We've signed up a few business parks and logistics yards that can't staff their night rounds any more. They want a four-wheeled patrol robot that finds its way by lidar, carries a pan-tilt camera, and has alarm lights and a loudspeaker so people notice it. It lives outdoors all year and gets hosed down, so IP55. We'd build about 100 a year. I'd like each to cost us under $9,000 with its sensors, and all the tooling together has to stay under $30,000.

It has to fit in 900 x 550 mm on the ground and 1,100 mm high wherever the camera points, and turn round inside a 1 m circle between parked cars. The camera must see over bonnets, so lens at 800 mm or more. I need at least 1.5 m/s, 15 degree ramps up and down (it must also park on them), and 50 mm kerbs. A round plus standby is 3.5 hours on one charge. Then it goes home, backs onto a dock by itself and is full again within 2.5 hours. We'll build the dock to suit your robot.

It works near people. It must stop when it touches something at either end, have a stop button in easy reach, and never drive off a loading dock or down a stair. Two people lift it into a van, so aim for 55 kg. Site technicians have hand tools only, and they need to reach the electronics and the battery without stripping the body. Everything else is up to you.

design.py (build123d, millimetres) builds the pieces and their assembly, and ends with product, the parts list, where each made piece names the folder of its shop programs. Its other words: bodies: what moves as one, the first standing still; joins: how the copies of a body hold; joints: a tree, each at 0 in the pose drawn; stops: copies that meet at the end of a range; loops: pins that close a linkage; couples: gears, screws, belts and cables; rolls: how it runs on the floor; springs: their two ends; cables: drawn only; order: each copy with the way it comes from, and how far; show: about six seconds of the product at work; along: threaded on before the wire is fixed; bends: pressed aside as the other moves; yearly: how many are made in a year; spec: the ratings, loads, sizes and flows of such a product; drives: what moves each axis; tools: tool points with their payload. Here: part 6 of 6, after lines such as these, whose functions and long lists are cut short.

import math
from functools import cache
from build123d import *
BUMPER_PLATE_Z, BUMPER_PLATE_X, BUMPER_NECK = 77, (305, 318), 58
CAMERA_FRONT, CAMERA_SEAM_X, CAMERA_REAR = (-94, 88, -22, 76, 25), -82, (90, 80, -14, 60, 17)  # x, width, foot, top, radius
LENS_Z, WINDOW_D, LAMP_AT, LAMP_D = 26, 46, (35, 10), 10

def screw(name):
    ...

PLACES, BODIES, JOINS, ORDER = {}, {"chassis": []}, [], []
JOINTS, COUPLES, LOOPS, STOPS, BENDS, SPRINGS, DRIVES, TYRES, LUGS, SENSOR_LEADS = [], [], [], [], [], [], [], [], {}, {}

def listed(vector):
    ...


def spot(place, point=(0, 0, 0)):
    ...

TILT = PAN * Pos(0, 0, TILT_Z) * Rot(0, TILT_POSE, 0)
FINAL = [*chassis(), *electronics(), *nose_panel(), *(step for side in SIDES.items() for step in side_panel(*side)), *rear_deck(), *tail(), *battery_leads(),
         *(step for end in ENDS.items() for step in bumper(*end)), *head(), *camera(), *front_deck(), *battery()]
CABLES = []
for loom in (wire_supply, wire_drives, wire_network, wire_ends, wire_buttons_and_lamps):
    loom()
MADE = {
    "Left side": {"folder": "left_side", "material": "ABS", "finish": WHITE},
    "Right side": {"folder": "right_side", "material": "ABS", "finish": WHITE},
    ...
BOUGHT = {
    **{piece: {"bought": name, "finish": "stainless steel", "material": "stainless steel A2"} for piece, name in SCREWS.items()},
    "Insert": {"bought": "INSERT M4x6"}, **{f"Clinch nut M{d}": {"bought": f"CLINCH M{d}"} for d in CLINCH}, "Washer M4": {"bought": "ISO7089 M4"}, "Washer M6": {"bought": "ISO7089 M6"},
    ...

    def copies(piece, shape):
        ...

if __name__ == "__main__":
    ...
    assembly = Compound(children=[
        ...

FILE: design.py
        *copies("Button screw M8x12", screw("ISO7380 M8x12")),  # Button screw M8x12
        *copies("Button screw M4x10", screw("ISO7380 M4x10")),  # Button screw M4x10
        *copies("Cap screw M5x20", screw("ISO4762 M5x20")),  # Cap screw M5x20
        *copies("Button screw M4x8", screw("ISO7380 M4x8")),  # Button screw M4x8
        *copies("Cap screw M4x30", screw("ISO4762 M4x30")),  # Cap screw M4x30
        *copies("Button screw M3x6", screw("ISO7380 M3x6")),  # Button screw M3x6
        *copies("Button screw M4x12", screw("ISO7380 M4x12")),  # Button screw M4x12
        *copies("Button screw M5x8", screw("ISO7380 M5x8")),  # Button screw M5x8
        *copies("Short tapping screw", screw("TAPPING 2.9x9.5")),  # Short tapping screw
        *copies("Sunk screw M5x16", screw("ISO10642 M5x16")),  # Sunk screw M5x16
        *copies("Sunk screw M4x12", screw("ISO10642 M4x12")),  # Sunk screw M4x12
        *copies("Sunk screw M4x8", screw("ISO10642 M4x8")),  # Sunk screw M4x8
        *copies("Button screw M3x16", screw("ISO7380 M3x16")),  # Button screw M3x16
        *copies("Button screw M4x16", screw("ISO7380 M4x16")),  # Button screw M4x16
        *copies("Cap screw M4x50", screw("ISO4762 M4x50")),  # Cap screw M4x50
        *copies("Long tapping screw", screw("TAPPING 2.9x19")),  # Long tapping screw
    ])

product = {
    "name": "Security patrol robot",
    "yearly": 100,
    "pieces": {**MADE, **BOUGHT},
    "bodies": BODIES,
    "joins": JOINS,  # every screw that goes into metal is also set with medium thread locker, which no join names
    "joints": JOINTS,
    "stops": STOPS,
    "bends": BENDS,
    "loops": LOOPS,
    "couples": COUPLES,
    "springs": SPRINGS,
    "drives": DRIVES,
    "rolls": {"along": [-1, 0, 0], "wheels": TYRES, "driven_by": "left rear wheel"},
    "tools": [{"on": "Camera front-1", "at": listed(spot(TILT, (CAMERA_FRONT[0], 0, LENS_Z))), "payload_kg": 0}],  # it carries nothing but its own sensors
    # 25.6 V, 40 A (80 A for a second): battery, fuse, main switch, contactor, servo driver, on single 6 mm2 cores with lugs. The battery reports charge, current and temperature over RS-485.
    # Charging, 13.5 A for 2 hours: strips and socket each feed the power board's relay through a diode, so neither is ever live from the battery. The relay rests closed, so a flat battery charges too.
    # From the relay a 20 A fuse and a lead of its own go to the battery's side of the main switch: switched off, the robot charges and all else is dead.
    # Each drive motor takes 13 A (38 A peak) from its axis of the servo driver on 3 x 2.5 mm2, and its encoder has a cable to that axis; its brake takes 0.4 A from the power board.
    # Stop buttons, two in series: one contact of each opens the contactor's coil, the other cuts the driver's safe torque off input and both brakes. The board reads both and the mirror contact.
    # Precharge: it is on only while the controller calls for the contactor, and a comparator keeps the coil off until the driver's capacitors have 85% of the supply.
    # Safety edges: the board watches each for its 8k2. A pressed, crushed or cut edge makes the driver brake and bars travel that way only, so the robot backs off.
    # Drop sensors: each bars its way of travel by the same wires; to creep nose first over a mapped ramp or kerb, the controller takes the front pair's second limit, 1.05 m. The driver is set to 1.8 m/s forward and 1 m/s back.
    # Ultrasonic sensors: with anything within 1.5 m on its way, the controller holds the robot to 0.1 m/s.
    # Release switch: with the main switch on, it frees both brakes and takes the torque off, so that the robot can be pushed; with a flat battery, the charging socket feeds it.
    # 12 V, 10 A from the converter: computer and router; the router feeds the lidar and the camera, which drives and homes its own pan and tilt, over their network cables.
    # 12 V, 3 A and 5 V, 0.1 A from the power board: lamps, beacons, fan, sonars, low sensor, climate probe, drop sensors and call button; RS-485 joins it to the computer.
    # 5 V, 1 A from the computer: inertial unit and twin camera with its microphones. The computer drives the speaker, and the servo driver over CAN.
    "cables": CABLES,  # each is a sheath round all its cores; the ties that bundle them are left out
    "order": [*ORDER, *FINAL],
    "show": [{"move": {"left drive": 600, "right drive": 600, "pan": -60}, "seconds": 1.6},
             {"move": {"pan": 150, "tilt": 24, "left front arm": 5, "right rear arm": 5}, "seconds": 2},
             {"light": True, "seconds": 0.5},
             {"move": {"pan": 0, "tilt": -14, "left front arm": 0, "right rear arm": 0}, "seconds": 1.4},
             {"move": {"left drive": 0, "right drive": 0, "tilt": 0}, "seconds": 1.4}],
    "spec": {"size": [750, 470, 1000], "grams": 55000, "volts": 25.6, "watts": 140, "ip": 55, "run_hours": 3.5,
             "loads": [{"on": "Bumper carrier-2", "newtons": 638, "way": [0, 0, 1], "at": [345, 0, BUMPER_PLATE_Z]}]},
}
